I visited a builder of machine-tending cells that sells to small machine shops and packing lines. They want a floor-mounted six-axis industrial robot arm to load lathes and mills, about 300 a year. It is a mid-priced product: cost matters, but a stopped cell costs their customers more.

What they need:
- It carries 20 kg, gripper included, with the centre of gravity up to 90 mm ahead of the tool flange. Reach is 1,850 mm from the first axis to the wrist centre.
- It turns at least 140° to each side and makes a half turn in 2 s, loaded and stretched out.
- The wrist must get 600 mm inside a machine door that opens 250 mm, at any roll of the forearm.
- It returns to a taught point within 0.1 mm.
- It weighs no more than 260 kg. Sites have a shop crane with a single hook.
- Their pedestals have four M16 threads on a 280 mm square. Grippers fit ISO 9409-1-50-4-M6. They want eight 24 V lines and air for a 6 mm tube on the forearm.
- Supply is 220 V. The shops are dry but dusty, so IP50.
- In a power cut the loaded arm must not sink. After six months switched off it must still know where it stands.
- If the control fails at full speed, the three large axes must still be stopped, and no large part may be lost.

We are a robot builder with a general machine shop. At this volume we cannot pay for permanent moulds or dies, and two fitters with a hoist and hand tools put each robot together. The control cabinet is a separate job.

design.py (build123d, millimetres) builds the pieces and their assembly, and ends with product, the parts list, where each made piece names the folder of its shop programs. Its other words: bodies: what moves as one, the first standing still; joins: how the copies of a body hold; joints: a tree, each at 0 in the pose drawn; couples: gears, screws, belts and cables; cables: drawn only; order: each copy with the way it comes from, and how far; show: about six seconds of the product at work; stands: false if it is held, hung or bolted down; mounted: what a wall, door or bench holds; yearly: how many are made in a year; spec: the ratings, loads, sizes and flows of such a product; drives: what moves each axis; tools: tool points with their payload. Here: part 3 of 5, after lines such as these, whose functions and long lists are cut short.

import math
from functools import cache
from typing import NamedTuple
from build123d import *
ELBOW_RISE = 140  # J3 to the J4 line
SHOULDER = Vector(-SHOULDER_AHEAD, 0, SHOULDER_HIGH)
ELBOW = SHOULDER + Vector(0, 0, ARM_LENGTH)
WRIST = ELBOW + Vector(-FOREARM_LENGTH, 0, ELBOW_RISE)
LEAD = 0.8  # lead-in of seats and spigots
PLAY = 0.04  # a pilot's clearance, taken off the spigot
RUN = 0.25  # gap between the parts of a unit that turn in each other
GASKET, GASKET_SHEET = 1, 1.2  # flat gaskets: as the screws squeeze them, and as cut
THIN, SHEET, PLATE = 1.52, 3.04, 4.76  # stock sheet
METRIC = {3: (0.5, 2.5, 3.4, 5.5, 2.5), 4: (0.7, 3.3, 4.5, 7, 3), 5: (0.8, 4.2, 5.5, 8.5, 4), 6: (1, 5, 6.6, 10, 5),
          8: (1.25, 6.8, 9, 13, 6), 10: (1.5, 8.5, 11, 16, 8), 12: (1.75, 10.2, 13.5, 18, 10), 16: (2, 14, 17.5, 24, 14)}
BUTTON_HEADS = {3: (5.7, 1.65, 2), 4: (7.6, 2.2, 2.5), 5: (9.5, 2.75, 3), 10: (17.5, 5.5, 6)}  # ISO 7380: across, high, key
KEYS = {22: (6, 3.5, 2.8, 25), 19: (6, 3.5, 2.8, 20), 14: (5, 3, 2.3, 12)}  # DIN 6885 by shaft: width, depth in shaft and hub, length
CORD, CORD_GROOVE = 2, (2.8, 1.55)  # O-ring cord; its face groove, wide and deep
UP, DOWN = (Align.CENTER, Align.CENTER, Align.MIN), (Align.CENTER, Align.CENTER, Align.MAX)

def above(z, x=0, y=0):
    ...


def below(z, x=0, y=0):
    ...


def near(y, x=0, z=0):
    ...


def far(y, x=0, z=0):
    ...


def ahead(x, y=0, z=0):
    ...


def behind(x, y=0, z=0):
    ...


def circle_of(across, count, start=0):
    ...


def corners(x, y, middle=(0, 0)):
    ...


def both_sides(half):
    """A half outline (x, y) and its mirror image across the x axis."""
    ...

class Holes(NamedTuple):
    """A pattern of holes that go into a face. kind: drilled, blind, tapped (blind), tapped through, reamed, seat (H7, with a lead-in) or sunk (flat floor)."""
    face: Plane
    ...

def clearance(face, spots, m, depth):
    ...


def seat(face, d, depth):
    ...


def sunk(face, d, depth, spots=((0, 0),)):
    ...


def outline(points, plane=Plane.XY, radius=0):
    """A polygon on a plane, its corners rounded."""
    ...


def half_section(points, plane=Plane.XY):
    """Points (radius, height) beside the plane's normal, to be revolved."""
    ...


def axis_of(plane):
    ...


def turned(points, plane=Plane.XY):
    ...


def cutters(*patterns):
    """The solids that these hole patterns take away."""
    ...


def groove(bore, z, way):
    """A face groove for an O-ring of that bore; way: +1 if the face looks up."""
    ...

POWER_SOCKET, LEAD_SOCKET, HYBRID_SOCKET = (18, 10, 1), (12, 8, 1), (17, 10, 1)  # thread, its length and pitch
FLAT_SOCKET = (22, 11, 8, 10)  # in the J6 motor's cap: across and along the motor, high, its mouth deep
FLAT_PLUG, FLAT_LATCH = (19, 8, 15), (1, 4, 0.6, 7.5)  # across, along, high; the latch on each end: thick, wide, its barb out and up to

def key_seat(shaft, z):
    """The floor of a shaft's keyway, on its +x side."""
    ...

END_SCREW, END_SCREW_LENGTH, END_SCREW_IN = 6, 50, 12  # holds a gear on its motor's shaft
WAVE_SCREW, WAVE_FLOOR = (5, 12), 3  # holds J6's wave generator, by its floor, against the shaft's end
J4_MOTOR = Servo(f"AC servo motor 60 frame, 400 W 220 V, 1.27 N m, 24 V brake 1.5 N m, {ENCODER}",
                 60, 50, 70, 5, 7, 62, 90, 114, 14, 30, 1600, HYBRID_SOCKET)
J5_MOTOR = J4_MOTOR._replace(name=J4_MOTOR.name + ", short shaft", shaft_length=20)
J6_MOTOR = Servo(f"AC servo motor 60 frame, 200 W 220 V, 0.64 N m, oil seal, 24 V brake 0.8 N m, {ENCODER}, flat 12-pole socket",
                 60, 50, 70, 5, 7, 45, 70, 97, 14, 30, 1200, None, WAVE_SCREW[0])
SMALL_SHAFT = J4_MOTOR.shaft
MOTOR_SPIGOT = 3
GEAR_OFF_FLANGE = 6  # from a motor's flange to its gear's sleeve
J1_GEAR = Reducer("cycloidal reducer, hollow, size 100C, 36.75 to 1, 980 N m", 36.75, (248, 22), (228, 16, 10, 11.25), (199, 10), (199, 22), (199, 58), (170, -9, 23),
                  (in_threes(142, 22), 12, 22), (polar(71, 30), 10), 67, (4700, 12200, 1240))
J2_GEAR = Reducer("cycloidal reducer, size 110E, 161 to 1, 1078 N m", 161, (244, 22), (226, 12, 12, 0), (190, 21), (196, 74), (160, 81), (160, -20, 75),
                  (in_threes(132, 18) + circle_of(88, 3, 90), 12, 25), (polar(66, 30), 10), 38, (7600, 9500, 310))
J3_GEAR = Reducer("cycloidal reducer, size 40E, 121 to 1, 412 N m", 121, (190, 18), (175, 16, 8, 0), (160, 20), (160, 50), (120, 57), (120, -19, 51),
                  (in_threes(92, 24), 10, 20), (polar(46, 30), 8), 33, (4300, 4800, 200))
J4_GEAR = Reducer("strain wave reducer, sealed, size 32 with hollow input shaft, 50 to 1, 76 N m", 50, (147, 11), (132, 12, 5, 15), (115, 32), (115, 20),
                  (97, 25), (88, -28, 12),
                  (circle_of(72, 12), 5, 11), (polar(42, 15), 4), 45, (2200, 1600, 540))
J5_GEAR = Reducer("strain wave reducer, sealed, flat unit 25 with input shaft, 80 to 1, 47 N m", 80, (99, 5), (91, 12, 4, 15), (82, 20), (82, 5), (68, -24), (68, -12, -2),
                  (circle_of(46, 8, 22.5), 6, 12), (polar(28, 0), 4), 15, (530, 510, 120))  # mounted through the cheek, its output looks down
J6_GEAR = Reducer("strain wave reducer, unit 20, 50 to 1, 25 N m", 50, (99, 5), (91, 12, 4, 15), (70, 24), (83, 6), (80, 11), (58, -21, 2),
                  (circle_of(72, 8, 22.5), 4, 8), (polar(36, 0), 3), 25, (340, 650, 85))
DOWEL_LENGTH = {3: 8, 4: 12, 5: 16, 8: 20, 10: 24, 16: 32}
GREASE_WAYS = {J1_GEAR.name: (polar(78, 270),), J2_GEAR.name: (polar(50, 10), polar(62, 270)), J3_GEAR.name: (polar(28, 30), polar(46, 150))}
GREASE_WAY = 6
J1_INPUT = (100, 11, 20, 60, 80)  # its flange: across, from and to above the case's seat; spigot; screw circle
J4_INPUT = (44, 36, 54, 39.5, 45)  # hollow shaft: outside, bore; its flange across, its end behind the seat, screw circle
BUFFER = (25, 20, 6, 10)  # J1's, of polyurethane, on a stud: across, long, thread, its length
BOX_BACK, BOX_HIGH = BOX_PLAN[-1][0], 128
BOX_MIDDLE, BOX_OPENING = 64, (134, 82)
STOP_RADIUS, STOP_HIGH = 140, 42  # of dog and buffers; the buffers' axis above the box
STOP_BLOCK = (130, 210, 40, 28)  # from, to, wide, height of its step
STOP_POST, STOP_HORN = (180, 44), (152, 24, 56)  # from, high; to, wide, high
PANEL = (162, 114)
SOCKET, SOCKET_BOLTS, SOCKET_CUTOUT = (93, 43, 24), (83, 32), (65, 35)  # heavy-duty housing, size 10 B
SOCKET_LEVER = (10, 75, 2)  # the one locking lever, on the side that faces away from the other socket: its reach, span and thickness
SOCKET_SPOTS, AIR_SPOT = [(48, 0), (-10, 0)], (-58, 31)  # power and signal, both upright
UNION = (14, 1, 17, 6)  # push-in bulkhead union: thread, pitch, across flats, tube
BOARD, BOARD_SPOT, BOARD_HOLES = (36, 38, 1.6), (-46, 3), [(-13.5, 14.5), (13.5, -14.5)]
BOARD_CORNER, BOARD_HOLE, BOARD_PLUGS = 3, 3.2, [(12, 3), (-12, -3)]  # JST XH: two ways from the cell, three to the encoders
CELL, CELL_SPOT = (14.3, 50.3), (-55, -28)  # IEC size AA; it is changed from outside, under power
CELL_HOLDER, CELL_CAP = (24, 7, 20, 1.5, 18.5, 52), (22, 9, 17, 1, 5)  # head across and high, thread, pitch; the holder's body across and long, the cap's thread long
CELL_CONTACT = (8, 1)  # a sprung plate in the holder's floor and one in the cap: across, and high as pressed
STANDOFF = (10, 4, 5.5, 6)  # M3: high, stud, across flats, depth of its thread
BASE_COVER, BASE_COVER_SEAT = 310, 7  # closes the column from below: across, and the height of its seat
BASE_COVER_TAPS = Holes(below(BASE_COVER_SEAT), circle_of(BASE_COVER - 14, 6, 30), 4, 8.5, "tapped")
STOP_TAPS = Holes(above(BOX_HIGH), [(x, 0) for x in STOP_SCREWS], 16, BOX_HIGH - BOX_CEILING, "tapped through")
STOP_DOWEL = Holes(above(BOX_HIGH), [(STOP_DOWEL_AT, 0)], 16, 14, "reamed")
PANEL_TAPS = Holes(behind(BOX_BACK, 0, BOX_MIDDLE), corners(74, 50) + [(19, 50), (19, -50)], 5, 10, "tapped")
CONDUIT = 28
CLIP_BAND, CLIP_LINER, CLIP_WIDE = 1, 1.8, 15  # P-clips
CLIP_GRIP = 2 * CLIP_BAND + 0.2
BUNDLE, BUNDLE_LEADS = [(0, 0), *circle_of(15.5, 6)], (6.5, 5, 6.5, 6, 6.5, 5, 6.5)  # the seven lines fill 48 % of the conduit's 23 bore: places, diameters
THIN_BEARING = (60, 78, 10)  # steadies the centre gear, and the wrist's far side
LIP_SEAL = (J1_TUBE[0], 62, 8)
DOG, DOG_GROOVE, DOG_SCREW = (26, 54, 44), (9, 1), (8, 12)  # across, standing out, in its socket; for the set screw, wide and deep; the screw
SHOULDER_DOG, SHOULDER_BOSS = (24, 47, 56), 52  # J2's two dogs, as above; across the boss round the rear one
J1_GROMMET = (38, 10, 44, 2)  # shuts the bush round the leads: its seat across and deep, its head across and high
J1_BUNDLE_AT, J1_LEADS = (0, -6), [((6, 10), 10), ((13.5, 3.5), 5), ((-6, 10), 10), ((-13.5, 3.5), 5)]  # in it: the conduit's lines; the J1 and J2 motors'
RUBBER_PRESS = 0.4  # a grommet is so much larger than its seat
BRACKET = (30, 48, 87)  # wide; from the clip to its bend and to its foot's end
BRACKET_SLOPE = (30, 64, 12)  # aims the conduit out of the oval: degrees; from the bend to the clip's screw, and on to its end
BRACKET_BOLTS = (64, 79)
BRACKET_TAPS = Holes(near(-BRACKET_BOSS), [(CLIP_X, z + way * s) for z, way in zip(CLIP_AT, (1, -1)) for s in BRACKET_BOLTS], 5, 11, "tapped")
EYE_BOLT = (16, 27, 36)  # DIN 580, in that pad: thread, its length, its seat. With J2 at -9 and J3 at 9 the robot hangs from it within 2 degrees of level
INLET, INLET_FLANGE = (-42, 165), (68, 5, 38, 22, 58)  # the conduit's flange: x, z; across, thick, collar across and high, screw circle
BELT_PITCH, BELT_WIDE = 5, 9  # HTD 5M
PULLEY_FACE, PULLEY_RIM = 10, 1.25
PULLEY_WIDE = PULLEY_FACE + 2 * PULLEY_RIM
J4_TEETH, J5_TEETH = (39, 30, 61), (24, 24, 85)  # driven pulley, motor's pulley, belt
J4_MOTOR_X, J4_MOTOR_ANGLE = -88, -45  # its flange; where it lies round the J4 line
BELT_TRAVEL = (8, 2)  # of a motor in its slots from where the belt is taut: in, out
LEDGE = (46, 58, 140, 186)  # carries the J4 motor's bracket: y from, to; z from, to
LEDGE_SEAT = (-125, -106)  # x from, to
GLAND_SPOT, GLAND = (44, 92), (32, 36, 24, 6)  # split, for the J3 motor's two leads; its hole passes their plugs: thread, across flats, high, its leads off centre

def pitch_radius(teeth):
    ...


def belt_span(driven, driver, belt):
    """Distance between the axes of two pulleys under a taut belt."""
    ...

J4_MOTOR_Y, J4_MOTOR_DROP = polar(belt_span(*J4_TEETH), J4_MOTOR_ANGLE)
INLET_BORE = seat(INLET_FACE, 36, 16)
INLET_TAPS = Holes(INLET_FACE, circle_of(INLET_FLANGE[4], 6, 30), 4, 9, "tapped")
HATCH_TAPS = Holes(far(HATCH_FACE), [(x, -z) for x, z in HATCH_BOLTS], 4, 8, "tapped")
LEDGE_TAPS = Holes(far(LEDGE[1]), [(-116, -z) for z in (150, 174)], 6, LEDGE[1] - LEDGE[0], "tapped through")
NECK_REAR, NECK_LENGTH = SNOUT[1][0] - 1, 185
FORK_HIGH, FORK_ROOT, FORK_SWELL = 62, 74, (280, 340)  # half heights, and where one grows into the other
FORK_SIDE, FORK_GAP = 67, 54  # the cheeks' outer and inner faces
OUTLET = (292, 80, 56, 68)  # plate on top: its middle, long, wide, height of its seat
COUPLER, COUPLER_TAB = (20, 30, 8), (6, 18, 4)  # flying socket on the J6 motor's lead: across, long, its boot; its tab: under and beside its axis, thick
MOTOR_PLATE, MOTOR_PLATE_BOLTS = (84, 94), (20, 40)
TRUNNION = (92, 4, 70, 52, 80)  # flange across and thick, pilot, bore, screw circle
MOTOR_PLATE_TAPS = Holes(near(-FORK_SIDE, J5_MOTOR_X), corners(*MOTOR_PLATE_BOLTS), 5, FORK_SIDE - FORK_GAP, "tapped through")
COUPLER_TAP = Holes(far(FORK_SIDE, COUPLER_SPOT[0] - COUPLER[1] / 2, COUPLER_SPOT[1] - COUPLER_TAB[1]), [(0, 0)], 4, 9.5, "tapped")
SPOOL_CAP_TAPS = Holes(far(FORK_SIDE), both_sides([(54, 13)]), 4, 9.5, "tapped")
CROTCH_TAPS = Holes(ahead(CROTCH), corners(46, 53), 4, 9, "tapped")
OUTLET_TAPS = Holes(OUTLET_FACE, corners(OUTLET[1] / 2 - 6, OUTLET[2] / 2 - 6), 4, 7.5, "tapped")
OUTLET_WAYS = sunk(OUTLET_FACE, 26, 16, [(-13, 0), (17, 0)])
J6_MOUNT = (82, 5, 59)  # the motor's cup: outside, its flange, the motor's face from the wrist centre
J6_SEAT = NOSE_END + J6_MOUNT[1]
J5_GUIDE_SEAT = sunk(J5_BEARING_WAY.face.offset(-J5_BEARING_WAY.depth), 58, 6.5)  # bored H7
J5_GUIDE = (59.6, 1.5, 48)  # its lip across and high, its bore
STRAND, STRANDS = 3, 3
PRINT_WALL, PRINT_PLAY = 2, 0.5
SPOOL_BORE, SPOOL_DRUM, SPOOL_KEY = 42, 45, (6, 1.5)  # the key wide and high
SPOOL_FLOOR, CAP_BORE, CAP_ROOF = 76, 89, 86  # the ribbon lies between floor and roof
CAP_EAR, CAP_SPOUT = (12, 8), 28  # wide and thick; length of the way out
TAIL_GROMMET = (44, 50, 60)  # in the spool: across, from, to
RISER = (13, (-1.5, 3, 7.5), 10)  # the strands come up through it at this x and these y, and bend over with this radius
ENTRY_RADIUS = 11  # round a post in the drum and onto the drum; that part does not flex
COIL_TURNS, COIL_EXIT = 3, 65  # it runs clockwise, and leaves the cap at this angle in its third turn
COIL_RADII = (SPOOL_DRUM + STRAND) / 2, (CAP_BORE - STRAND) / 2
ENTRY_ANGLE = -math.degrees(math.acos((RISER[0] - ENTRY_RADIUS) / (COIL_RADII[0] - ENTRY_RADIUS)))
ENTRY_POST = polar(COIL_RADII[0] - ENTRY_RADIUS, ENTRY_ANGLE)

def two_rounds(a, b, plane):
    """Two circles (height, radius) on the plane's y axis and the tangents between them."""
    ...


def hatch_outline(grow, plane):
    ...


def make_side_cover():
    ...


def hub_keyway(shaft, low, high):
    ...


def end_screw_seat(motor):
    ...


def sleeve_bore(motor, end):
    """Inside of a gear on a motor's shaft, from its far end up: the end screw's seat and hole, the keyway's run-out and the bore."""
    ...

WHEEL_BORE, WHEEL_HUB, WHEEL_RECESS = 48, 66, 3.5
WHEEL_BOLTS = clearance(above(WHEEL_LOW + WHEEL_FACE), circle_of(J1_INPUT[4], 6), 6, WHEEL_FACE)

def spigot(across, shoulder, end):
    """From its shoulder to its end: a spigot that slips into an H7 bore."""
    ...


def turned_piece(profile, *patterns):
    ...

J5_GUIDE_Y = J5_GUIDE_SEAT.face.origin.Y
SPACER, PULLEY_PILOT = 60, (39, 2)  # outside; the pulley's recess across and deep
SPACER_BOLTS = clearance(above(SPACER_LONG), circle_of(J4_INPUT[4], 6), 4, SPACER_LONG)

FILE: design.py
def dog_profile(dog):
    """It stands out toward +z."""
    (across, out, deep), (wide, notch) = dog, DOG_GROOVE
    r, ends = (across - PLAY) / 2, ((wide - deep) / 2, (-wide - deep) / 2)
    return [(0, out), (r - 1, out), (r, out - 1), (r, ends[0]), (across / 2 - notch, ends[0]), (across / 2 - notch, ends[1]), (r, ends[1]), (r, 1.5 - deep),
            (r - 1.5, -deep), (0, -deep)]


def make_dog():
    return turned_piece(dog_profile(DOG))


def make_shoulder_dog():
    return turned_piece(dog_profile(SHOULDER_DOG))


# ================================================================ printed pieces
def make_spool():
    """Keyed into the J5 lead guide, it runs in the trunnion's bore. The ribbon passes a slot in its drum."""
    (seat_d, _, seat_end), shoulder, top = TAIL_GROMMET, J5_GUIDE_Y + J5_GUIDE[1], CAP_ROOF - PRINT_PLAY
    spigot_r, journal, flange = ((d - PRINT_PLAY) / 2 for d in (J5_GUIDE[2], TRUNNION[3], CAP_BORE - 1))
    low, under, slot = shoulder - J5_GUIDE_SEAT.depth + 1, SPOOL_FLOOR - PRINT_WALL, STRAND + PRINT_PLAY / 2
    with BuildPart() as spool:
        revolve(half_section([(seat_d / 2 + 0.5, low), (spigot_r - 0.5, low), (spigot_r, low + 0.5), (spigot_r, shoulder), (journal, shoulder), (journal, under),
                              (flange, under), (flange, SPOOL_FLOOR), (SPOOL_DRUM / 2, SPOOL_FLOOR), (SPOOL_DRUM / 2, top), (SPOOL_BORE / 2, top),
                              (SPOOL_BORE / 2, seat_end), (seat_d / 2, seat_end), (seat_d / 2, low + 0.5)]), Axis.Z)
        with BuildSketch(above(low)):  # the key
            with Locations((-spigot_r, 0)):
                Rectangle(2 * SPOOL_KEY[1], SPOOL_KEY[0] - PRINT_PLAY)
        extrude(amount=shoulder - low)
        with BuildSketch(above(under, *ENTRY_POST)):
            Circle(ENTRY_RADIUS - slot / 2)
            Circle(ENTRY_RADIUS - slot / 2 - PRINT_WALL, mode=Mode.SUBTRACT)
        extrude(amount=top - under)
        with BuildSketch(above(SPOOL_FLOOR, *ENTRY_POST)):
            Rectangle(SPOOL_DRUM, SPOOL_DRUM, ENTRY_ANGLE, align=(Align.MIN, Align.MIN))
            Circle(ENTRY_RADIUS + slot / 2 + 1, mode=Mode.INTERSECT)
            Circle(ENTRY_RADIUS - slot / 2, mode=Mode.SUBTRACT)
        extrude(amount=top - SPOOL_FLOOR, mode=Mode.SUBTRACT)
    return spool.part


CAP_SEAT = FORK_SIDE + TRUNNION[1]
CAP_BOLTS = clearance(above(FORK_SIDE + CAP_EAR[1]), SPOOL_CAP_TAPS.spots, SPOOL_CAP_TAPS.d, CAP_EAR[1])
COIL_END = Plane(Rot(Z=COIL_EXIT) * Pos(X=COIL_RADII[1]) * Rot(Z=-90))  # x runs along the ribbon, where it leaves the coil


def make_spool_cap():
    """It stands on the trunnion's flange, and its two ears on the fork's cheek. Its spout holds the ribbon's outer end."""
    outside, slot = CAP_BORE / 2 + PRINT_WALL, STRAND + PRINT_PLAY / 2
    with BuildPart() as cap:
        with BuildSketch(above(FORK_SIDE)):
            for x, y in CAP_BOLTS.spots:
                SlotCenterPoint((x - CAP_EAR[0] / 2, y), (x, y), CAP_EAR[0])
        extrude(amount=CAP_EAR[1])
        with Locations(above(CAP_SEAT)):
            Cylinder((TRUNNION[0] + PRINT_PLAY) / 2, TRUNNION[1], align=DOWN, mode=Mode.SUBTRACT)
        with BuildSketch(above(CAP_SEAT)):
            Circle(outside)
            with Locations(COIL_END):
                Rectangle(CAP_SPOUT, slot + 2 * PRINT_WALL, align=(Align.MIN, Align.CENTER))
        extrude(amount=CAP_ROOF + PRINT_WALL - CAP_SEAT)
        with BuildSketch(above(CAP_SEAT)):
            Circle(CAP_BORE / 2)
            with Locations(COIL_END):
                Rectangle(CAP_SPOUT, slot, align=(Align.MIN, Align.CENTER))
        extrude(amount=CAP_ROOF - CAP_SEAT, mode=Mode.SUBTRACT)
        add(cutters(CAP_BOLTS), mode=Mode.SUBTRACT)
    return cap.part


# ================================================================ milled and sheet pieces
BLOCK_BOLTS = [clearance(above(high), [spot], STOP_TAPS.d, high) for spot, high in zip(STOP_TAPS.spots, (STOP_POST[1], STOP_BLOCK[3]))]
BLOCK_DOWEL = STOP_DOWEL._replace(face=below(0), depth=DOWEL_LENGTH[STOP_DOWEL.d] - STOP_DOWEL.depth + 1)
HORN_TAPS = [Holes(face(way * STOP_HORN[1] / 2, STOP_RADIUS, STOP_HIGH), [(0, 0)], BUFFER[2], STOP_HORN[1] / 2, "tapped through") for face, way in ((near, -1), (far, 1))]
BLOCK_CORNER = 3


def make_stop_block():
    (start, end, wide, step), (post, post_high), (horn, horn_wide, horn_high) = STOP_BLOCK, STOP_POST, STOP_HORN
    with BuildPart() as block:
        extrude(outline(both_sides([(start, wide / 2), (end, wide / 2)]), radius=BLOCK_CORNER), post_high)
        with Locations((post, 0, step)):
            Box(end - start, 2 * wide, post_high, align=(Align.MAX, Align.CENTER, Align.MIN), mode=Mode.SUBTRACT)
        extrude(outline(both_sides([(start, horn_wide / 2), (horn, horn_wide / 2)])), horn_high)
        add(cutters(*BLOCK_BOLTS, BLOCK_DOWEL, *HORN_TAPS), mode=Mode.SUBTRACT)
    return block.part


def flat_piece(face, thick, *patterns, windows=()):
    """A plate on z = 0 with round holes and other openings."""
    with BuildPart() as plate:
        with BuildSketch():
            add(face)
            for holes in patterns:
                with Locations(*holes.spots):
                    Circle(holes.d / 2, mode=Mode.SUBTRACT)
            for window in windows:
                add(window, mode=Mode.SUBTRACT)
        extrude(amount=thick)
    return plate.part


def slots(spots, m, travel, angle=0):
    with BuildSketch() as holes:
        with Locations(*spots):
            SlotCenterToCenter(travel, METRIC[m][2], angle)
    return holes.faces()


def rounded(wide, high, radius, middle=(0, 0)):
    return outline(corners(wide / 2, high / 2, middle), radius=radius)


BASE_COVER_HOLES = clearance(above(THIN), BASE_COVER_TAPS.spots, BASE_COVER_TAPS.d, THIN)


def make_base_cover():
    return flat_piece(Face(Wire.make_circle(BASE_COVER / 2)), THIN, BASE_COVER_HOLES)


PANEL_FACE = behind(BOX_BACK + GASKET, 0, BOX_MIDDLE)
PANEL_BOLTS = clearance(above(PLATE), PANEL_TAPS.spots, PANEL_TAPS.d, PLATE)
SOCKET_TAPS = Holes(above(PLATE), [p for spot in SOCKET_SPOTS for p in corners(SOCKET_BOLTS[1] / 2, SOCKET_BOLTS[0] / 2, spot)], 4, PLATE, "tapped through")
PANEL_AIR_TAP = Holes(above(PLATE), [AIR_SPOT], UNION[0], PLATE, "tapped through", UNION[1])
PANEL_CELL_TAP = Holes(above(PLATE), [CELL_SPOT], CELL_HOLDER[2], PLATE, "tapped through", CELL_HOLDER[3])
STANDOFF_TAPS = Holes(above(PLATE), [(BOARD_SPOT[0] - x, BOARD_SPOT[1] + y) for x, y in BOARD_HOLES], 3, PLATE, "tapped through")


def make_connector_plate():
    return flat_piece(rounded(*PANEL, 6), PLATE, PANEL_BOLTS, SOCKET_TAPS, PANEL_AIR_TAP, PANEL_CELL_TAP, STANDOFF_TAPS,
                      windows=[rounded(*reversed(SOCKET_CUTOUT), 3, spot) for spot in SOCKET_SPOTS])


def make_panel_gasket():
    return flat_piece(rounded(*PANEL, 6), GASKET_SHEET, PANEL_BOLTS, windows=[rounded(*BOX_OPENING, 8)])


def make_battery_board():
    return flat_piece(rounded(*BOARD[:2], BOARD_CORNER), BOARD[2], Holes(above(BOARD[2]), BOARD_HOLES, BOARD_HOLE, BOARD[2]))


HATCH_HOLES = clearance(above(SHEET), HATCH_TAPS.spots, HATCH_TAPS.d, SHEET)
GLAND_HOLE = Holes(above(SHEET), [(GLAND_SPOT[0], -GLAND_SPOT[1])], GLAND[0] + 0.3, SHEET)


def make_elbow_cover():
    return flat_piece(hatch_outline(11, Plane.XY).mirror(Plane.XZ), SHEET, HATCH_HOLES, GLAND_HOLE)


def make_elbow_gasket():
    return flat_piece(hatch_outline(11, Plane.XY).mirror(Plane.XZ), GASKET_SHEET, HATCH_HOLES, windows=[hatch_outline(0, Plane.XY).mirror(Plane.XZ)])


def make_cover_gasket():
    rim = make_side_cover().faces().filter_by(Axis.Y).sort_by(Axis.Y)[-1]
    return flat_piece(near(-FORK_SIDE - GASKET).to_local_coords(rim), GASKET_SHEET)


CROTCH_HOLES = clearance(above(THIN), CROTCH_TAPS.spots, CROTCH_TAPS.d, THIN)


def crotch_outline():
    return rounded(2 * FORK_GAP - 2, 2 * FORK_HIGH - 4, 6)


def make_crotch_plate():
    return flat_piece(crotch_outline(), THIN, CROTCH_HOLES)


def make_crotch_gasket():
    return flat_piece(crotch_outline(), GASKET_SHEET, CROTCH_HOLES)


OUTLET_HOLES = clearance(above(PLATE), OUTLET_TAPS.spots, OUTLET_TAPS.d, PLATE)
OUTLET_AIR_TAP = Holes(above(PLATE), OUTLET_WAYS.spots[:1], UNION[0], PLATE, "tapped through", UNION[1])
OUTLET_SOCKET_TAP = Holes(above(PLATE), OUTLET_WAYS.spots[1:], 16, PLATE, "tapped through", 1.5)


def make_outlet_plate():
    return flat_piece(rounded(*OUTLET[1:3], 6), PLATE, OUTLET_HOLES, OUTLET_AIR_TAP, OUTLET_SOCKET_TAP)


def make_outlet_gasket():
    return flat_piece(rounded(*OUTLET[1:3], 6), GASKET_SHEET, OUTLET_HOLES, OUTLET_WAYS)


SLOT_LONG, SLOT_OFF = sum(BELT_TRAVEL), (BELT_TRAVEL[0] - BELT_TRAVEL[1]) / 2
PLATE_PILOT = Holes(above(PLATE), [(0, 0)], J5_MOTOR.pilot + 0.3, PLATE)
PLATE_TAPS = Holes(above(PLATE), J5_MOTOR.bolts, J5_MOTOR.screw, PLATE, "tapped through")


def make_motor_plate():
    return flat_piece(rounded(*MOTOR_PLATE, 6), PLATE, PLATE_PILOT, PLATE_TAPS,
                      windows=slots([(x + SLOT_OFF, y) for x, y in MOTOR_PLATE_TAPS.spots], MOTOR_PLATE_TAPS.d, SLOT_LONG))


# the J4 motor's bracket, about the motor's axis and with its flange on z = 0: a thick face that leads the motor's heat to the casting, and a foot
MOUNT = (31, 15, 4, 6.5)  # half its square, thick, its arm beside the axis, radius of its corners
FOOT_X = LEDGE[1] - J4_MOTOR_Y  # the foot's seat
FOOT_FROM, FOOT_TO = (z - 4 - ELBOW_RISE - J4_MOTOR_DROP for z in LEDGE[2:])
FOOT_LONG = J4_MOTOR_X - LEDGE_SEAT[0] - 1
MOUNT_OUTLINE = [(MOUNT[0], -MOUNT[0]), (MOUNT[0], FOOT_TO), (-MOUNT[2], FOOT_TO), (-MOUNT[2], MOUNT[0]), (-MOUNT[0], MOUNT[0]), (-MOUNT[0], -MOUNT[0])]
MOUNT_PILOT = seat(above(0), J4_MOTOR.pilot, MOUNT[1])
MOUNT_TAPS = Holes(above(0), J4_MOTOR.bolts, J4_MOTOR.screw, MOUNT[1], "tapped through")
FOOT_SLOTS = clearance(behind(MOUNT[0]), [(-y - ELBOW_RISE - J4_MOTOR_DROP - SLOT_OFF, x - J4_MOTOR_X) for x, y in LEDGE_TAPS.spots], LEDGE_TAPS.d, MOUNT[0] - FOOT_X)


def make_motor_bracket():
    half, thick, _, corner = MOUNT
    with BuildPart() as bracket:
        extrude(outline(MOUNT_OUTLINE, radius=corner), -thick)
        extrude(outline([(FOOT_X, FOOT_FROM), (half, FOOT_FROM), (half, FOOT_TO), (FOOT_X, FOOT_TO)]), -FOOT_LONG)
        add(cutters(MOUNT_PILOT, MOUNT_TAPS), mode=Mode.SUBTRACT)
        for slot in slots(FOOT_SLOTS.spots, LEDGE_TAPS.d, SLOT_LONG):
            extrude(FOOT_SLOTS.face * slot, -FOOT_SLOTS.depth, mode=Mode.SUBTRACT)
    return bracket.part


# the conduit's bracket: its foot lies on z = 0, and its slope rises toward -x
CLINCH_NUT = (11, 4, 8.7, 0.9)  # M6: body across and high, shank across and high
CLIP_SEAT = Plane(Pos(X=BRACKET[1]) * Rot(Y=BRACKET_SLOPE[0]) * Pos(-BRACKET_SLOPE[1], 0, SHEET))
CLINCH_HOLE = Holes(CLIP_SEAT, [(0, 0)], CLINCH_NUT[2], SHEET)
BRACKET_HOLES = clearance(above(SHEET), [(x, 0) for x in BRACKET_BOLTS], BRACKET_TAPS.d, SHEET)


def make_conduit_bracket():
    (wide, knee, end), (angle, _, free) = BRACKET, BRACKET_SLOPE
    tip = [(p.X, p.Z) for p in (CLIP_SEAT.from_local_coords((-free, 0, z)) for z in (0, -SHEET))]
    outer, inner = (knee, 0), (knee + SHEET * math.tan(math.radians(angle / 2)), SHEET)
    with BuildPart() as bracket:
        with BuildSketch(Plane.XZ) as side:
            Polygon(*tip, outer, (end, 0), (end, SHEET), inner, align=None)
            for corner, radius in ((outer, 2 * SHEET), (inner, SHEET)):
                fillet(side.vertices().sort_by_distance(corner)[0], radius)
        extrude(amount=wide / 2, both=True)
        add(cutters(CLINCH_HOLE, BRACKET_HOLES), mode=Mode.SUBTRACT)
    return bracket.part


# ================================================================ bought: motors and reducers
def motor_section(motor, z):
    """Square, its corners scalloped for the flange screws' key."""
    with BuildSketch(above(z)) as body:
        Rectangle(motor.frame, motor.frame)
        Circle(motor.circle / 2, mode=Mode.INTERSECT)
        with Locations(*motor.bolts):
            Circle(METRIC[motor.screw][3] / 2 + 1.5, mode=Mode.SUBTRACT)
    return body.sketch


def rotor_profile(motor, grow=0):
    """Shaft, magnets, brake disc and code disc; grown, the room for them."""
    r, steps = motor.shaft / 2 + grow / 10, []
    for across, low, high in ((0.5, motor.flange + 6, motor.stator - 8), (0.6, motor.stator + 8, motor.stator + 12), (0.4, motor.brake + 8, motor.brake + 10)):
        steps += [(r, low - grow), (across * motor.frame / 2 + grow, low - grow), (across * motor.frame / 2 + grow, high + grow), (r, high + grow)]
    return [(0, -motor.shaft_length), (r - LEAD, -motor.shaft_length), (r, LEAD - motor.shaft_length), *steps[:-1], (0, steps[-1][1])]


def thread(male, d, pitch, plane, length):
    return {"male": male, "d": d, "pitch": pitch, "from": list(plane.origin), "to": list(plane.offset(length).origin)}


def socket_boss(plane, size):
    across, long, _ = size
    return turned([(0, -4), (across / 2 + 2, -4), (across / 2 + 2, 0), (across / 2, 0), (across / 2, long), (across / 2 - 2, long), (across / 2 - 2, 1), (0, 1)], plane)


@cache
def make_stator(motor):
    with BuildPart() as stator:
        with BuildSketch():
            Rectangle(motor.frame, motor.frame)
            Circle(motor.circle / 2 + motor.screw + 0.5, mode=Mode.INTERSECT)
        extrude(amount=motor.flange)
        extrude(motor_section(motor, motor.flange), motor.stator - motor.flange)
        revolve(half_section([(0, 0), *spigot(motor.pilot, 0, -MOTOR_SPIGOT), (0, -MOTOR_SPIGOT)]), Axis.Z)
        revolve(half_section(rotor_profile(motor, RUN)), Axis.Z, mode=Mode.SUBTRACT)
        add(cutters(clearance(above(motor.flange), motor.bolts, motor.screw, motor.flange)), mode=Mode.SUBTRACT)
        if motor.sealed:
            add(groove(motor.pilot + 2, 0, -1), mode=Mode.SUBTRACT)
    return stator.part


@cache
def make_brake(motor):
    with BuildPart() as brake:
        extrude(motor_section(motor, motor.stator), motor.brake - motor.stator)
        chamfer(brake.faces().sort_by(Axis.Z)[-1].edges(), 1)
        revolve(half_section(rotor_profile(motor, RUN)), Axis.Z, mode=Mode.SUBTRACT)
        if motor.big:
            add(socket_boss(motor.power_socket, POWER_SOCKET))
    return brake.part


@cache
def make_encoder(motor):
    with BuildPart() as encoder:
        with Locations(above(motor.brake)):
            Cylinder(motor.cap / 2, motor.length - motor.brake, align=UP)
        fillet(encoder.edges().sort_by(Axis.Z)[-1], 4)
        revolve(half_section(rotor_profile(motor, RUN)), Axis.Z, mode=Mode.SUBTRACT)
        if motor.socket:
            add(socket_boss(motor.lead_socket, motor.socket))
        else:
            across, along, high, deep = FLAT_SOCKET
            with Locations(motor.lead_socket.offset(high)):
                Box(across, along, deep + 4, align=DOWN)
                Box(FLAT_PLUG[0] + 0.2, FLAT_PLUG[1] + 0.2, deep, align=DOWN, mode=Mode.SUBTRACT)
            with Locations(motor.lead_socket.offset(high - deep + FLAT_LATCH[3] + 0.1)):  # windows for the plug's barbs
                Box(across, FLAT_LATCH[1] + 0.4, 3, align=DOWN, mode=Mode.SUBTRACT)
    return encoder.part

def shaft_tap(motor):
    return Holes(below(-motor.shaft_length), [(0, 0)], motor.end_screw, END_SCREW_IN + 3, "tapped through")


@cache
def make_key(shaft):
    wide, _, _, long = KEYS[shaft]
    with BuildPart() as key:
        with BuildSketch():
            SlotOverall(long, wide)
        extrude(amount=wide)
    return key.part


@cache
def make_rotor(motor):
    with BuildPart() as rotor:
        revolve(half_section(rotor_profile(motor)), Axis.Z)
        add(make_key(motor.shaft).moved(motor.key_seat.location), mode=Mode.SUBTRACT)
        if motor.end_screw:
            add(cutters(shaft_tap(motor)), mode=Mode.SUBTRACT)
    return rotor.part


PLUG_REACH, PLUG_TAIL = (82, 28), (40, 55)  # the long plug: to its knee and the short one's; the tail's length and droop


@cache
def make_power_plug(reach):
    """It screws onto its socket along z; the tail droops toward -y."""
    across, long, _ = POWER_SOCKET
    tail, droop = PLUG_TAIL
    knee = Plane((0, 0, reach), (1, 0, 0), (0, -math.sin(math.radians(droop)), math.cos(math.radians(droop))))
    with BuildPart() as plug:
        revolve(half_section([(across / 2, 0), (15, 0), (15, 16), (13, 18), (13, reach), (0, reach), (0, long + 0.5), (across / 2, long + 0.5)]), Axis.Z)
        for z in range(reach - 24, 24, -14):  # the long one's nuts
            with Locations(above(z)):
                Cylinder(15, 9, align=UP)
        with Locations((0, 0, reach)):
            Sphere(13.5)
        revolve(half_section([(0, 0), (12, 0), (12, tail - 12), (8, tail), (0, tail)], knee), axis_of(knee))
    return plug.part


LEAD_PLUG, HYBRID_PLUG = (15, 40), (20, 48)  # across, long


@cache
def make_plug(size, socket):
    """Straight: its coupling nut, its body and its boot."""
    (r, long), (across, deep, _) = (size[0] / 2, size[1]), socket
    return turned_piece([(across / 2, 0), (r, 0), (r, deep + 4), (r - 1, deep + 4), (r - 1, long - 10), (r - 4, long), (0, long), (0, deep + 0.5), (across / 2, deep + 0.5)])


def make_flat_plug():
    """Its two latches are pinched to draw it out."""
    (across, along, high), (thick, wide, barb, catch) = FLAT_PLUG, FLAT_LATCH
    r = across / 2
    with BuildPart() as plug:
        Box(across - 4 * thick, along, high, align=UP)
        Box(across, along, 2 * thick, align=UP)
        with BuildSketch(Plane.XZ):
            Polygon((r - thick, 0), (r, 0), (r, catch - 2.5), (r + barb, catch), (r, catch), (r, high), (r - thick, high), align=None)
            mirror(about=Plane.YZ)
        extrude(amount=wide / 2, both=True)
    return plug.part


COUPLER_SEAT = behind(COUPLER_TAB[2] - COUPLER_TAB[0], -COUPLER_TAB[1], -COUPLER[1] / 2)


def make_coupler():
    (across, long, boot), (_, beside, thick) = COUPLER, COUPLER_TAB
    with BuildPart() as coupler:
        revolve(half_section([(0, -long - boot), (6, -long - boot), (across / 2, -long), (across / 2, -2), (0, -2)]), Axis.Z)
        add(socket_boss(Plane.XY, HYBRID_SOCKET))
        with BuildSketch(COUPLER_SEAT):
            SlotCenterPoint((beside / 2, 0), (0, 0), 12)
            Circle(METRIC[COUPLER_TAP.d][2] / 2, mode=Mode.SUBTRACT)
        extrude(amount=-thick)
    return coupler.part


def output_body(gear, grow=0):
    """A reducer's output with the race of its main bearing; grown, the room for it."""
    (across, face), (carrier, low, high) = gear.output, gear.carrier
    middle = (low + high) / 2
    with BuildPart() as output:
        for d, ends in ((carrier, (low, high)), (carrier + 6, (middle - 3, middle + 3)), (across, sorted((face, high if face > 0 else low)))):
            with Locations(above(ends[0] - grow)):
                Cylinder(d / 2 + grow, ends[1] - ends[0] + 2 * grow, align=UP)
    return output.part


def output_face(gear):
    return (above if gear.output[1] > 0 else below)(gear.output[1])


def output_taps(gear):
    return Holes(output_face(gear), gear.taps[0], gear.taps[1], gear.taps[2], "tapped through")


def cycloidal(gear):
    return gear.name.startswith("cycloidal")


J6_SHAFT_END, WAVE_GENERATOR = J6_MOUNT[2] + J6_MOTOR.shaft_length - J6_SEAT, 46


def case_ring(gear):
    """Where the O-ring lies on a case's pilot."""
    return -gear.pilot[1] * (0.5 if cycloidal(gear) else 0.75)


def input_profile(gear, grow=0):
    """Outside of the input that a reducer carries itself, from its rear end forward."""
    def band(across, low, high):
        return [(across / 2 + grow, low - grow), (across / 2 + grow, high + grow)]

    def on_shaft(across, low, high, *bands):
        points = [(across / 2 + grow, low - grow)]
        for cam in bands:
            points += [(across / 2 + grow, cam[0][1]), *cam, (across / 2 + grow, cam[1][1])]
        return points + [(across / 2 + grow, high + grow)]

    if gear is J1_GEAR:
        flange, near_side, far_side, pilot, _ = J1_INPUT
        return [*reversed(spigot(pilot, -far_side, -far_side - 3)), *band(flange, -far_side, -near_side),
                *on_shaft(gear.bore - 2, 2 * grow - near_side, 50, band(gear.bore + 8, 20, 30))]
    if gear is J4_GEAR:
        shaft, _, flange, end, _ = J4_INPUT
        return [*band(flange - PLAY, -end, 7 - end), *on_shaft(shaft, 7 - end + 2 * grow, 20, band(76, -24, -12))]
    if gear is J5_GEAR:
        return on_shaft(SMALL_SHAFT, -11, J5_MOTOR.shaft_length, band(56, -9, -4))
    return on_shaft(gear.bore - 1, -gear.pilot[1], J6_SHAFT_END + WAVE_FLOOR, band(WAVE_GENERATOR, -18, J6_SHAFT_END))


def input_room(gear):
    if gear in (J2_GEAR, J3_GEAR):
        return turned([(0, -gear.pilot[1]), (gear.bore / 2, -gear.pilot[1]), (gear.bore / 2, gear.output[1]), (0, gear.output[1])])
    if gear is J6_GEAR:  # the unit slides over its wave generator and the end screw
        r, top = WAVE_GENERATOR / 2 + RUN, J6_SHAFT_END + WAVE_FLOOR + WAVE_SCREW[0] + 1
        return turned([(0, -gear.pilot[1]), (r, -gear.pilot[1]), (r, J6_SHAFT_END + RUN), (gear.bore / 2, J6_SHAFT_END + RUN), (gear.bore / 2, top), (0, top)])
    points = input_profile(gear, RUN)
    top = gear.output[1] + 1 if gear in (J1_GEAR, J4_GEAR) else points[-1][1] + 1
    return turned([(0, points[0][1]), *points, (points[-1][0], top), (0, top)])


def make_reducer_case(gear):
    (flange, thick), (pilot, long), (nose, high) = gear.flange, gear.pilot, gear.nose
    top = [(nose / 2, thick), (nose / 2, high)] if high > thick else []
    with BuildPart() as case:
        revolve(half_section([(0, -long), *reversed(spigot(pilot, 0, -long)), (flange / 2, 0), (flange / 2, thick - 0.5), (flange / 2 - 0.5, thick), *top,
                              (0, high)]), Axis.Z)
        add(output_body(gear, RUN), mode=Mode.SUBTRACT)
        add(input_room(gear), mode=Mode.SUBTRACT)
        add(cutters(clearance(above(thick), gear.spots, gear.bolts[2], thick)), mode=Mode.SUBTRACT)
        if "sealed" not in gear.name:  # the pilot's O-ring groove
            revolve(half_section(corners(0.75 * CORD, CORD_GROOVE[0] / 2, (pilot / 2, case_ring(gear)))), Axis.Z, mode=Mode.SUBTRACT)
    return case.part


def make_reducer_output(gear):
    (across, high), face = gear.output, output_face(gear)
    with BuildPart() as output:
        add(output_body(gear))
        r = (across - PLAY) / 2
        revolve(half_section([(r - 0.5, 0), (across, 0), (across, -6 if gear is not J1_GEAR else -25), (r, -6 if gear is not J1_GEAR else -25), (r, -0.5)], face),
                Axis.Z, mode=Mode.SUBTRACT)
        add(input_room(gear), mode=Mode.SUBTRACT)
        add(cutters(output_taps(gear)), mode=Mode.SUBTRACT)
        add(cutters(Holes(face, [gear.dowel[0]], gear.dowel[1], DOWEL_LENGTH[gear.dowel[1]] / 2)), mode=Mode.SUBTRACT)
        if cycloidal(gear):
            add(groove(across - 10, high, 1), mode=Mode.SUBTRACT)
            add(cutters(Holes(face, GREASE_WAYS[gear.name], GREASE_WAY, high + gear.pilot[1])), mode=Mode.SUBTRACT)
    return output.part


J1_INPUT_TAPS = Holes(below(-J1_INPUT[2]), WHEEL_BOLTS.spots, 6, J1_INPUT[2] - J1_INPUT[1], "tapped through")
J4_INPUT_TAPS = Holes(below(-J4_INPUT[3]), SPACER_BOLTS.spots, 4, 7, "tapped through")
J5_KEY_SEAT = key_seat(SMALL_SHAFT, -J5_MOTOR.key_seat.origin.Z)


def make_reducer_input(gear):
    points = input_profile(gear)
    bore = {J1_GEAR.name: WHEEL_BORE, J4_GEAR.name: J4_INPUT[1], J5_GEAR.name: 0, J6_GEAR.name: J6_MOTOR.shaft}[gear.name] / 2
    with BuildPart() as shaft:
        revolve(half_section([(bore, points[0][1]), *points, (bore, points[-1][1])]), Axis.Z)
        if gear is J5_GEAR:
            add(make_key(SMALL_SHAFT).moved(J5_KEY_SEAT.location), mode=Mode.SUBTRACT)
        elif gear is J6_GEAR:
            add(hub_keyway(J6_MOTOR.shaft, points[0][1], J6_SHAFT_END), mode=Mode.SUBTRACT)
            with BuildSketch(above(J6_SHAFT_END)):
                Circle(bore + 1)
                Circle(METRIC[WAVE_SCREW[0]][2] / 2, mode=Mode.SUBTRACT)
            extrude(amount=WAVE_FLOOR)
        else:
            add(cutters(J1_INPUT_TAPS if gear is J1_GEAR else J4_INPUT_TAPS), mode=Mode.SUBTRACT)
    return shaft.part


def make_input_gear(gear, motor):
    """Sold with its reducer, bored for the motor."""
    r, end, neck = gear.bore / 2 - 1, end_screw_seat(motor), -motor.shaft_length - 6
    with BuildPart() as sleeve:
        revolve(half_section(sleeve_bore(motor, end) + [(r, -GEAR_OFF_FLANGE), (r, neck), (r - 6, neck - 6), (r - 6, end + 14), (r - 4, end + 14), (r - 4, end)]), Axis.Z)
        add(hub_keyway(motor.shaft, 1 - motor.shaft_length, 0), mode=Mode.SUBTRACT)
    return sleeve.part


# ================================================================ bought: belts, pulleys, bearings, seals
HTD_GROOVE = (2.16, 3.25, 3.05, 1.48)  # deep, wide at the mouth and the bottom, round
HTD_BACK, HTD_LAND = 1.168, 0.572  # outside and inside the pitch line
HTD_TOOTH = [(0.58, 1.942), (1.069, 1.608), (1.436, 0.969), (1.8, 0)]
SET_SCREW, SET_SCREW_ANGLE = (4, 8), 120
SET_SCREW_TOP = Rot(Z=SET_SCREW_ANGLE) * behind(SMALL_SHAFT / 2 + SET_SCREW[1], 0, PULLEY_WIDE / 2).location
PULLEY_SINKS = sunk(above(PULLEY_WIDE), 7.6, 8, SPACER_BOLTS.spots)


def set_screw_tap(teeth):
    outside = pitch_radius(teeth) - HTD_LAND
    return Holes(Plane(SET_SCREW_TOP).offset(outside - SMALL_SHAFT / 2 - SET_SCREW[1]), [(0, 0)], SET_SCREW[0],
                 outside - SMALL_SHAFT / 2 + 0.5, "tapped through")


@cache
def make_pulley(teeth, flanged):
    """A groove lies on +x. Only the motors' have flanges, so the belts slide onto the others. The J4 unit's is bored for its tube and bolted, the others are keyed."""
    deep, mouth, bottom, corner = HTD_GROOVE
    r = pitch_radius(teeth) - HTD_LAND
    with BuildSketch() as gap:
        Polygon((0.3, mouth / 2), (-deep, bottom / 2), (-deep, -bottom / 2), (0.3, -mouth / 2), align=None)
        fillet(gap.vertices().sort_by(Axis.X)[:2], corner)
    with BuildPart() as pulley:
        with BuildSketch():
            Circle(r)
            with PolarLocations(r, teeth):
                add(gap.sketch, mode=Mode.SUBTRACT)
        extrude(amount=PULLEY_WIDE)
        if flanged:
            with Locations((0, 0, 0), (0, 0, PULLEY_WIDE - PULLEY_RIM)):
                Cylinder(r + 2.2, PULLEY_RIM, align=UP)
        if teeth == J4_TEETH[0]:
            add(cutters(sunk(above(PULLEY_WIDE), J4_INPUT[1], PULLEY_WIDE), clearance(above(PULLEY_WIDE), SPACER_BOLTS.spots, 4, PULLEY_WIDE)), mode=Mode.SUBTRACT)
            add(cutters(PULLEY_SINKS, sunk(below(0), *PULLEY_PILOT)), mode=Mode.SUBTRACT)
        else:
            Cylinder(SMALL_SHAFT / 2, PULLEY_WIDE, align=UP, mode=Mode.SUBTRACT)
            add([hub_keyway(SMALL_SHAFT, 0, PULLEY_WIDE), *cutters(set_screw_tap(teeth))], mode=Mode.SUBTRACT)
    return pulley.part


def belt_point(drive, s, out):
    """The point s along the pitch line, clockwise from the top of the driven pulley, and out from it."""
    r1, r2, span = pitch_radius(drive[0]), pitch_radius(drive[1]), belt_span(*drive)
    lean = math.asin((r1 - r2) / span)
    run, wrap = span * math.cos(lean), r2 * (math.pi - 2 * lean)
    if s < run:
        return (r1 + out) * math.sin(lean) + s * math.cos(lean), (r1 + out) * math.cos(lean) - s * math.sin(lean)
    if s < run + wrap:
        turn = math.pi / 2 - lean - (s - run) / r2
        return span + (r2 + out) * math.cos(turn), (r2 + out) * math.sin(turn)
    s -= run + wrap
    if s < run:
        return span + (r2 + out) * math.sin(lean) - s * math.cos(lean), -(r2 + out) * math.cos(lean) - s * math.sin(lean)
    turn = lean - math.pi / 2 - (s - run) / r1
    return (r1 + out) * math.cos(turn), (r1 + out) * math.sin(turn)


def pulley_angles(drive):
    """How far the driven and the motor's pulley are turned, so that the belt's teeth lie in their grooves."""
    span = belt_span(*drive)
    x1, y1 = belt_point(drive, (drive[2] - 0.5) * BELT_PITCH, 0)
    x2, y2 = belt_point(drive, (math.ceil(span / BELT_PITCH) + 0.5) * BELT_PITCH, 0)
    return math.degrees(math.atan2(y1, x1)), math.degrees(math.atan2(y2, x2 - span))


def make_belt(drive):
    half = [(u, -HTD_LAND - deep) for u, deep in HTD_TOOTH]
    inside = [belt_point(drive, (k + 0.5) * BELT_PITCH + u, out) for k in range(drive[2]) for u, out in [(-u, out) for u, out in half[::-1]] + half]
    back = two_rounds((0, pitch_radius(drive[0]) + HTD_BACK), (belt_span(*drive), pitch_radius(drive[1]) + HTD_BACK), Plane((0, 0, 0), (0, -1, 0), (0, 0, 1)))
    with BuildPart() as belt:
        extrude(back, BELT_WIDE / 2, both=True)
        extrude(outline(inside), BELT_WIDE, both=True, mode=Mode.SUBTRACT)
    return belt.part


BALL_CIRCLE, BALL, BALLS = 69, 4.5, 28


@cache
def make_bearing_ring(outer):
    bore, outside, wide = THIN_BEARING
    inner, rim = (BALL_CIRCLE + 0.6 * BALL, outside) if outer else (bore, BALL_CIRCLE - 0.6 * BALL)
    with BuildPart() as ring:
        with BuildSketch(Plane.XZ) as section:
            with Locations(((inner + rim) / 4, wide / 2)):
                Rectangle((rim - inner) / 2, wide)
            chamfer(section.vertices(), 0.4)
            with Locations((BALL_CIRCLE / 2, wide / 2)):
                Circle(0.52 * BALL, mode=Mode.SUBTRACT)
        revolve(axis=Axis.Z)
    return ring.part


@cache
def make_bearing_balls():
    with BuildPart() as balls:
        with BuildSketch(Plane.XZ):  # the cage
            with Locations((BALL_CIRCLE / 2, THIN_BEARING[2] / 2 + 0.2 * BALL)):
                Rectangle(0.35 * BALL, 0.8 * BALL)
        revolve(axis=Axis.Z)
        with Locations((0, 0, THIN_BEARING[2] / 2)):
            with PolarLocations(BALL_CIRCLE / 2, BALLS):
                Sphere(BALL / 2)
    return balls.part


def make_lip_seal():
    r, deep, wide = LIP_SEAL[0] / 2, (LIP_SEAL[1] - LIP_SEAL[0]) / 2, LIP_SEAL[2]
    ring = [(0.93, 0), (1, 0.1), (1, 0.9), (0.93, 1), (0.76, 1), (0.72, 0.95), (0.72, 0.28)]
    lip = [(0.3, 0.28), (0.25, 0.42), (0.3, 0.56), (0.4, 0.66), (0.3, 0.76), (0.36, 0.8), (0.36, 0.88), (0.3, 0.95), (0.23, 0.95), (0, 0.72), (0.205, 0.28), (0.22, 0)]
    return turned_piece([(r + a * deep, b * wide) for a, b in ring] + [(r + a * wide, b * wide) for a, b in lip])


@cache
def make_o_ring(bore):
    with BuildPart() as ring:
        Torus((bore + CORD) / 2, CORD / 2)
    return ring.part


# ================================================================ bought: fasteners and fittings
def hexagon(across_flats, plane):
    return outline(circle_of(across_flats / math.cos(math.pi / 6), 6), plane)


@cache
def make_screw(m, length, button=False):
    """ISO 4762; ISO 7380 with a button head."""
    across, high, key = BUTTON_HEADS[m] if button else (METRIC[m][3], m, METRIC[m][4])
    r, tip = across / 2, min(0.12 * m, 0.6)
    head = [(r, 0.15 * high), (0.9 * r, 0.4 * high), (0.7 * r, 0.75 * high), (0.45 * r, high)] if button else [(r, 0.9 * high), (r - 0.1 * high, high)]
    with BuildPart() as screw:
        revolve(half_section([(0, -length), (m / 2 - tip, -length), (m / 2, tip - length), (m / 2, 0), (r, 0), *head, (0, high)]), Axis.Z)
        extrude(hexagon(key, above(high)), -0.55 * high, mode=Mode.SUBTRACT)
    return screw.part


def make_set_screw(m, long):
    with BuildPart() as screw:
        revolve(half_section([(0, -long), (m / 2 - 0.45, -long), (m / 2, 0.45 - long), (m / 2, 0), (0, 0)]), Axis.Z)
        extrude(hexagon(m / 2, Plane.XY), -0.6 * m, mode=Mode.SUBTRACT)
    return screw.part


@cache
def make_washer(sizes):
    bore, outside, thick = sizes
    return turned_piece([(bore / 2, 0), (outside / 2, 0), (outside / 2, thick), (bore / 2, thick)])


@cache
def make_dowel(d):
    r, long, end = d / 2, DOWEL_LENGTH[d], d / 10
    return turned_piece([(0, 0), (r - end, 0), (r, end), (r, long - end), (r - end, long), (0, long)])


def make_grease_nipple():
    with BuildPart() as nipple:  # DIN 71412 A, M6
        revolve(half_section([(1.25, -5.5), (2.4, -5.5), (3, -4.9), (3, 3), (2.45, 4.4), (2.45, 5.8), (3.25, 6.8), (3.25, 7.9), (1.6, 10.5), (0, 10.5), (0, 3),
                              (1.25, 3)]), Axis.Z)
        extrude(hexagon(7, Plane.XY), 3)
    return nipple.part


def make_drain_plug():
    with BuildPart() as plug:  # DIN 908, M10 x 1
        revolve(half_section([(0, -8), (4.3, -8), (5, -7.3), (5, 0), (7, 0), (7, 2.5), (6.5, 3), (0, 3)]), Axis.Z)
        extrude(hexagon(5, above(3)), -5, mode=Mode.SUBTRACT)
    return plug.part


TAPER_PLUG = (10, 8)  # DIN 906, M10 x 1: across, long


def make_taper_plug():
    r, long = TAPER_PLUG[0] / 2, TAPER_PLUG[1]
    with BuildPart() as plug:
        revolve(half_section([(0, -long), (r - 0.7, -long), (r, 0.7 - long), (r, -0.6), (r - 0.6, 0), (0, 0)]), Axis.Z)
        extrude(hexagon(5, Plane.XY), -4, mode=Mode.SUBTRACT)
    return plug.part


EYE_RING = (35, 8, 63, 14, 62)  # the eye bolt's collar across and high; its ring across and thick, and the ring's top


def make_eye_bolt():
    """Its collar lies on z = 0."""
    (m, long, _), (collar, high, across, thick, top) = EYE_BOLT, EYE_RING
    with BuildPart() as bolt:
        revolve(half_section([(0, -long), (m / 2 - 0.6, -long), (m / 2, 0.6 - long), (m / 2, 0), (collar / 2, 0), (collar / 2, high), (0, high)]), Axis.Z)
        with Locations(behind(0, 0, top - across / 2)):
            Torus((across - thick) / 2, thick / 2)
    return bolt.part


def make_buffer(sizes):
    across, long, m, stud = sizes
    with BuildPart() as buffer:
        Cylinder(across / 2, long, align=UP)
        fillet(buffer.edges().sort_by(Axis.Z)[-1], 2)
        Cylinder(m / 2, stud, align=DOWN)
    return buffer.part


def make_clinch_nut():
    across, high, shank, deep = CLINCH_NUT
    return turned_piece([(3, -deep), (shank / 2, -deep), (shank / 2, 0), (across / 2, 0), (across / 2, high), (3, high)])


RING_TERMINAL_HOLE = 5.3  # hole in the ring
RING_TERMINAL_B = 9.5  # ring's outer diameter
RING_TERMINAL_T = 0.8  # ring thickness
RING_TERMINAL_F = 7.3  # from the stud's axis to the sleeve
RING_TERMINAL_H = 10.5  # sleeve length
RING_TERMINAL_BARREL = 4.0  # barrel's outer diameter; its bore is BARREL - 2 T
RING_TERMINAL_BARRELL = 4.8  # barrel length
RING_TERMINAL_SLEEVE = 4.9  # sleeve diameter before crimping


def make_ring_terminal():
    with BuildPart() as terminal:
        with BuildSketch():
            Circle(RING_TERMINAL_B / 2)
            with Locations((RING_TERMINAL_F / 2 - 0.1, 0)):
                Rectangle(RING_TERMINAL_F - 0.2, 0.85 * RING_TERMINAL_BARREL)  # the neck, which runs into the barrel
            Circle(RING_TERMINAL_HOLE / 2, mode=Mode.SUBTRACT)
        extrude(amount=RING_TERMINAL_T)
        with BuildSketch(Plane.YZ.offset(RING_TERMINAL_F - 0.8)):
            with Locations((0, RING_TERMINAL_BARREL / 2)):
                Circle(RING_TERMINAL_BARREL / 2)
                Circle(RING_TERMINAL_BARREL / 2 - RING_TERMINAL_T, mode=Mode.SUBTRACT)
        extrude(amount=RING_TERMINAL_BARRELL)
    return terminal.part


def make_ring_terminal_sleeve():
    with BuildPart() as sleeve:
        with BuildSketch(Plane.YZ.offset(RING_TERMINAL_F)):
            with Locations((0, RING_TERMINAL_BARREL / 2)):
                Circle(RING_TERMINAL_SLEEVE / 2)
                Circle(RING_TERMINAL_BARREL / 2 + 0.03, mode=Mode.SUBTRACT)
        extrude(amount=RING_TERMINAL_H)
        fillet(sleeve.edges().filter_by(GeomType.CIRCLE).group_by(Axis.X)[-1].sort_by(SortBy.RADIUS)[-1], 0.2)
    return sleeve.part


@cache
def make_clip_band(clip):
    r, bend, end = clip.high - CLIP_BAND / 2, 2, clip.screw + CLIP_WIDE / 2
    leg = CLIP_GRIP - CLIP_BAND / 2
    fall = math.asin((clip.high - leg - bend) / (r + bend))
    knee = (r + bend) * math.cos(fall)
    with BuildPart() as band:
        with BuildLine(Plane.XZ) as path:
            Line((end, CLIP_BAND / 2), (0, CLIP_BAND / 2))
            CenterArc((0, clip.high), r, -90, -270 - math.degrees(fall))
            CenterArc((knee, leg + bend), bend, 180 - math.degrees(fall), 90 + math.degrees(fall))
            Line((knee, leg), (end, leg))
        with BuildSketch(ahead(end, 0, CLIP_BAND / 2)):
            Rectangle(CLIP_WIDE, CLIP_BAND)
        sweep(path=path.line)
        with Locations((clip.screw, 0)):
            Cylinder(3.2, 10, mode=Mode.SUBTRACT)
        fillet(band.edges().filter_by(Axis.Z).group_by(Axis.X)[-1], 0.4 * CLIP_WIDE)
    return band.part


@cache
def make_clip_liner(clip):
    with BuildPart() as liner:
        with BuildSketch(Plane.YZ):
            with Locations((0, CLIP_BAND)):
                Rectangle(CLIP_WIDE, CLIP_LINER, align=(Align.CENTER, Align.MIN))
        revolve(axis=Axis((0, 0, clip.high), (0, 1, 0)), revolution_arc=300)
    return liner.part


GLAND_THREAD, GLAND_NUT = 9, 4  # long; thick
GLAND_LEADS = [((0, GLAND[3]), BUNDLE_LEADS[0]), ((0, -GLAND[3]), BUNDLE_LEADS[1])]


def make_gland_nut():
    return flat_piece(hexagon(GLAND[1], Plane.XY), GLAND_NUT, Holes(above(GLAND_NUT), [(0, 0)], GLAND[0], GLAND_NUT))


def make_gland():
    m, across, high, _ = GLAND
    with BuildPart() as gland:
        extrude(hexagon(across, Plane.XY), 6)
        revolve(half_section([(0, -GLAND_THREAD), (m / 2, -GLAND_THREAD), (m / 2, high - 3), (m / 2 - 3, high), (0, high)]), Axis.Z)
        for at, lead in GLAND_LEADS:
            with Locations(at):
                Hole(lead / 2)
    return gland.part


INLET_BOLTS = clearance(above(INLET_FLANGE[1]), INLET_TAPS.spots, 4, INLET_FLANGE[1])
GROMMET_SPAN = (-4, 8)  # from and to, in the flange


def make_conduit_flange():
    """Its ring grips the conduit's ribs all round, and lets it swivel."""
    across, thick, collar, high, _ = INLET_FLANGE
    ring, bore = CONDUIT / 2, CONDUIT / 2 + 0.5
    return turned_piece([(ring + 1, high), (collar / 2 - 1, high), (collar / 2, high - 1), (collar / 2, thick), (across / 2 - 1, thick), (across / 2, thick - 1),
                         (across / 2, 0), *spigot(INLET_BORE.d, 0, -4), (bore + 1, -4), (bore, -3), (bore, GROMMET_SPAN[1]), (ring, GROMMET_SPAN[1]), (ring, high - 1)],
                        INLET_BOLTS)


def make_harness_bush():
    with BuildPart() as bush:  # grips the leads inside the conduit's flange
        with Locations(above(GROMMET_SPAN[0])):
            Cylinder((CONDUIT + 1 + RUBBER_PRESS) / 2, GROMMET_SPAN[1] - GROMMET_SPAN[0], align=UP)
        for (x, y), lead in zip(BUNDLE, BUNDLE_LEADS):
            with Locations((x, -y)):
                Hole(lead / 2)
    return bush.part


def make_j1_grommet():
    """Its head lies on z = 0 and covers the bush's collar."""
    across, deep, head, high = J1_GROMMET
    r = (across + RUBBER_PRESS) / 2
    with BuildPart() as grommet:
        revolve(half_section([(0, -deep), (r, -deep), (r, 0), (head / 2, 0), (head / 2 - high, high), (0, high)]), Axis.Z)
        for at, lead in [*J1_LEADS, *((Vector(J1_BUNDLE_AT) + at, lead) for at, lead in zip(BUNDLE, BUNDLE_LEADS))]:
            with Locations(at):
                Hole(lead / 2)
    return grommet.part


def make_tail_bush():
    across, low, high = TAIL_GROMMET
    with BuildPart() as bush:  # grips the J6 motor's lead inside its spool
        Cylinder((across + RUBBER_PRESS) / 2, high - low, align=UP)
        with Locations(*((RISER[0], y) for y in RISER[1])):
            Hole(STRAND / 2)
    return bush.part


CELL_LOW = CELL_HOLDER[1] - CELL_CAP[4] - CELL_CONTACT[1] - CELL[1]
CELL_FLOOR = CELL_LOW - CELL_CONTACT[1]


def make_cell_holder():
    head, high, m, _, body, long = CELL_HOLDER
    bore, mouth, floor = CELL[0] / 2 + 0.35, CELL_CAP[2] / 2, high - CELL_CAP[4] - 1
    return turned_piece([(0, -long), (body / 2, -long), (body / 2, -8), (m / 2, -8), (m / 2, 0), (head / 2, 0), (head / 2, high), (mouth, high), (mouth, floor),
                         (bore, floor), (bore, CELL_FLOOR), (0, CELL_FLOOR)])


def make_cell_cap():
    across, high, m, _, long = CELL_CAP
    with BuildPart() as cap:
        revolve(half_section([(0, -long), (m / 2, -long), (m / 2, 0), (across / 2, 0), (across / 2, high - 1), (across / 2 - 1, high), (0, high)]), Axis.Z)
        with PolarLocations(across / 2 + 0.5, 12):
            Cylinder(1.5, high, align=UP, mode=Mode.SUBTRACT)
    return cap.part


def make_cell_contact():
    r, high = CELL_CONTACT[0] / 2, CELL_CONTACT[1]
    return turned_piece([(0, 0), (r, 0), (r, 0.3), (r / 2, high), (0, high)])


def make_cell():
    r, long = CELL[0] / 2, CELL[1]
    return turned_piece([(0, 0), (r - 0.4, 0), (r, 0.5), (r, long - 1.7), (r - 0.4, long - 1.2), (2.55, long - 1.2), (2.55, long), (0, long)])


SOCKET_FLANGE, SOCKET_TAIL = 4, 16


def make_socket():
    long, wide, high = SOCKET
    with BuildPart() as socket:
        extrude(rounded(long, wide, 4), SOCKET_FLANGE)
        extrude(rounded(long - 20, wide - 4, 5), high)
        extrude(above(high) * rounded(long - 27, wide - 10, 3), -12, mode=Mode.SUBTRACT)
        extrude(above(-SOCKET_TAIL) * rounded(SOCKET_CUTOUT[0] - 8, SOCKET_CUTOUT[1] - 8, 2), SOCKET_TAIL + high - 3)  # the insert
        reach, span, thick = SOCKET_LEVER
        with BuildSketch(above(high - 12)):  # the lever pivots on both ends and lies along +y
            with Locations((0, -6)):
                Rectangle(span, wide / 2 + reach + 6, align=(Align.CENTER, Align.MIN))
            with Locations((0, 6)):
                Rectangle(span - 2 * thick, wide / 2 + reach - thick - 6, align=(Align.CENTER, Align.MIN), mode=Mode.SUBTRACT)
        extrude(amount=9)
        add(cutters(clearance(above(SOCKET_FLANGE), corners(SOCKET_BOLTS[0] / 2, SOCKET_BOLTS[1] / 2), 4, SOCKET_FLANGE)), mode=Mode.SUBTRACT)
        with Locations(above(high - 3)):
            with GridLocations(8, 8, 6, 3):
                Hole(1.5, 6)
    return socket.part


UNION_ENDS = (13, -18)


def make_air_union():
    (outer, inner), r, tube = UNION_ENDS, UNION[0] / 2, UNION[3] / 2 + 0.1
    with BuildPart() as union:
        extrude(hexagon(UNION[2], Plane.XY), 5)
        revolve(half_section([(0, inner), (5, inner), (5, inner + 3), (r, inner + 3), (r, 0), (6, 0), (6, outer - 3), (5, outer - 3), (5, outer), (0, outer)]), Axis.Z)
        revolve(half_section([(0, inner), (tube, inner), (tube, -4), (2, -4), (2, -1), (tube, -1), (tube, outer), (0, outer)]), Axis.Z, mode=Mode.SUBTRACT)
    return union.part


TOOL_SOCKET_TAIL = 20  # down to the socket for the tool lead's plug


def make_tool_socket():
    with BuildPart() as socket:  # M12, coding A, at both ends of an M16 x 1.5 housing
        revolve(half_section([(0, -TOOL_SOCKET_TAIL), (8, -TOOL_SOCKET_TAIL), (8, 0), (10, 0), (10, 3.6), (9.6, 4), (6, 4), (6, -5), (4.2, -5), (4.2, 3.5),
                              (0, 3.5)]), Axis.Z)
        add(socket_boss(below(-TOOL_SOCKET_TAIL), LEAD_SOCKET))
        with Locations(above(3.5)):
            with Locations((0, 0), *circle_of(5.5, 7)):
                Hole(0.5, 6)
    return socket.part


def make_standoff():
    high, stud, across, deep = STANDOFF
    with BuildPart() as standoff:
        extrude(hexagon(across, Plane.XY), high)
        Cylinder(1.5, stud, align=DOWN)
        with Locations(above(high)):
            Cylinder(1.5, deep, align=DOWN, mode=Mode.SUBTRACT)
    return standoff.part


# ================================================================ where everything lies
AT_SHOULDER, AT_ELBOW, AT_WRIST = Pos(SHOULDER), Pos(ELBOW), Pos(WRIST)
AT_NECK = AT_ELBOW * ahead(NECK_REAR, 0, ELBOW_RISE).location
AT_NOSE = AT_WRIST * ahead(0).location
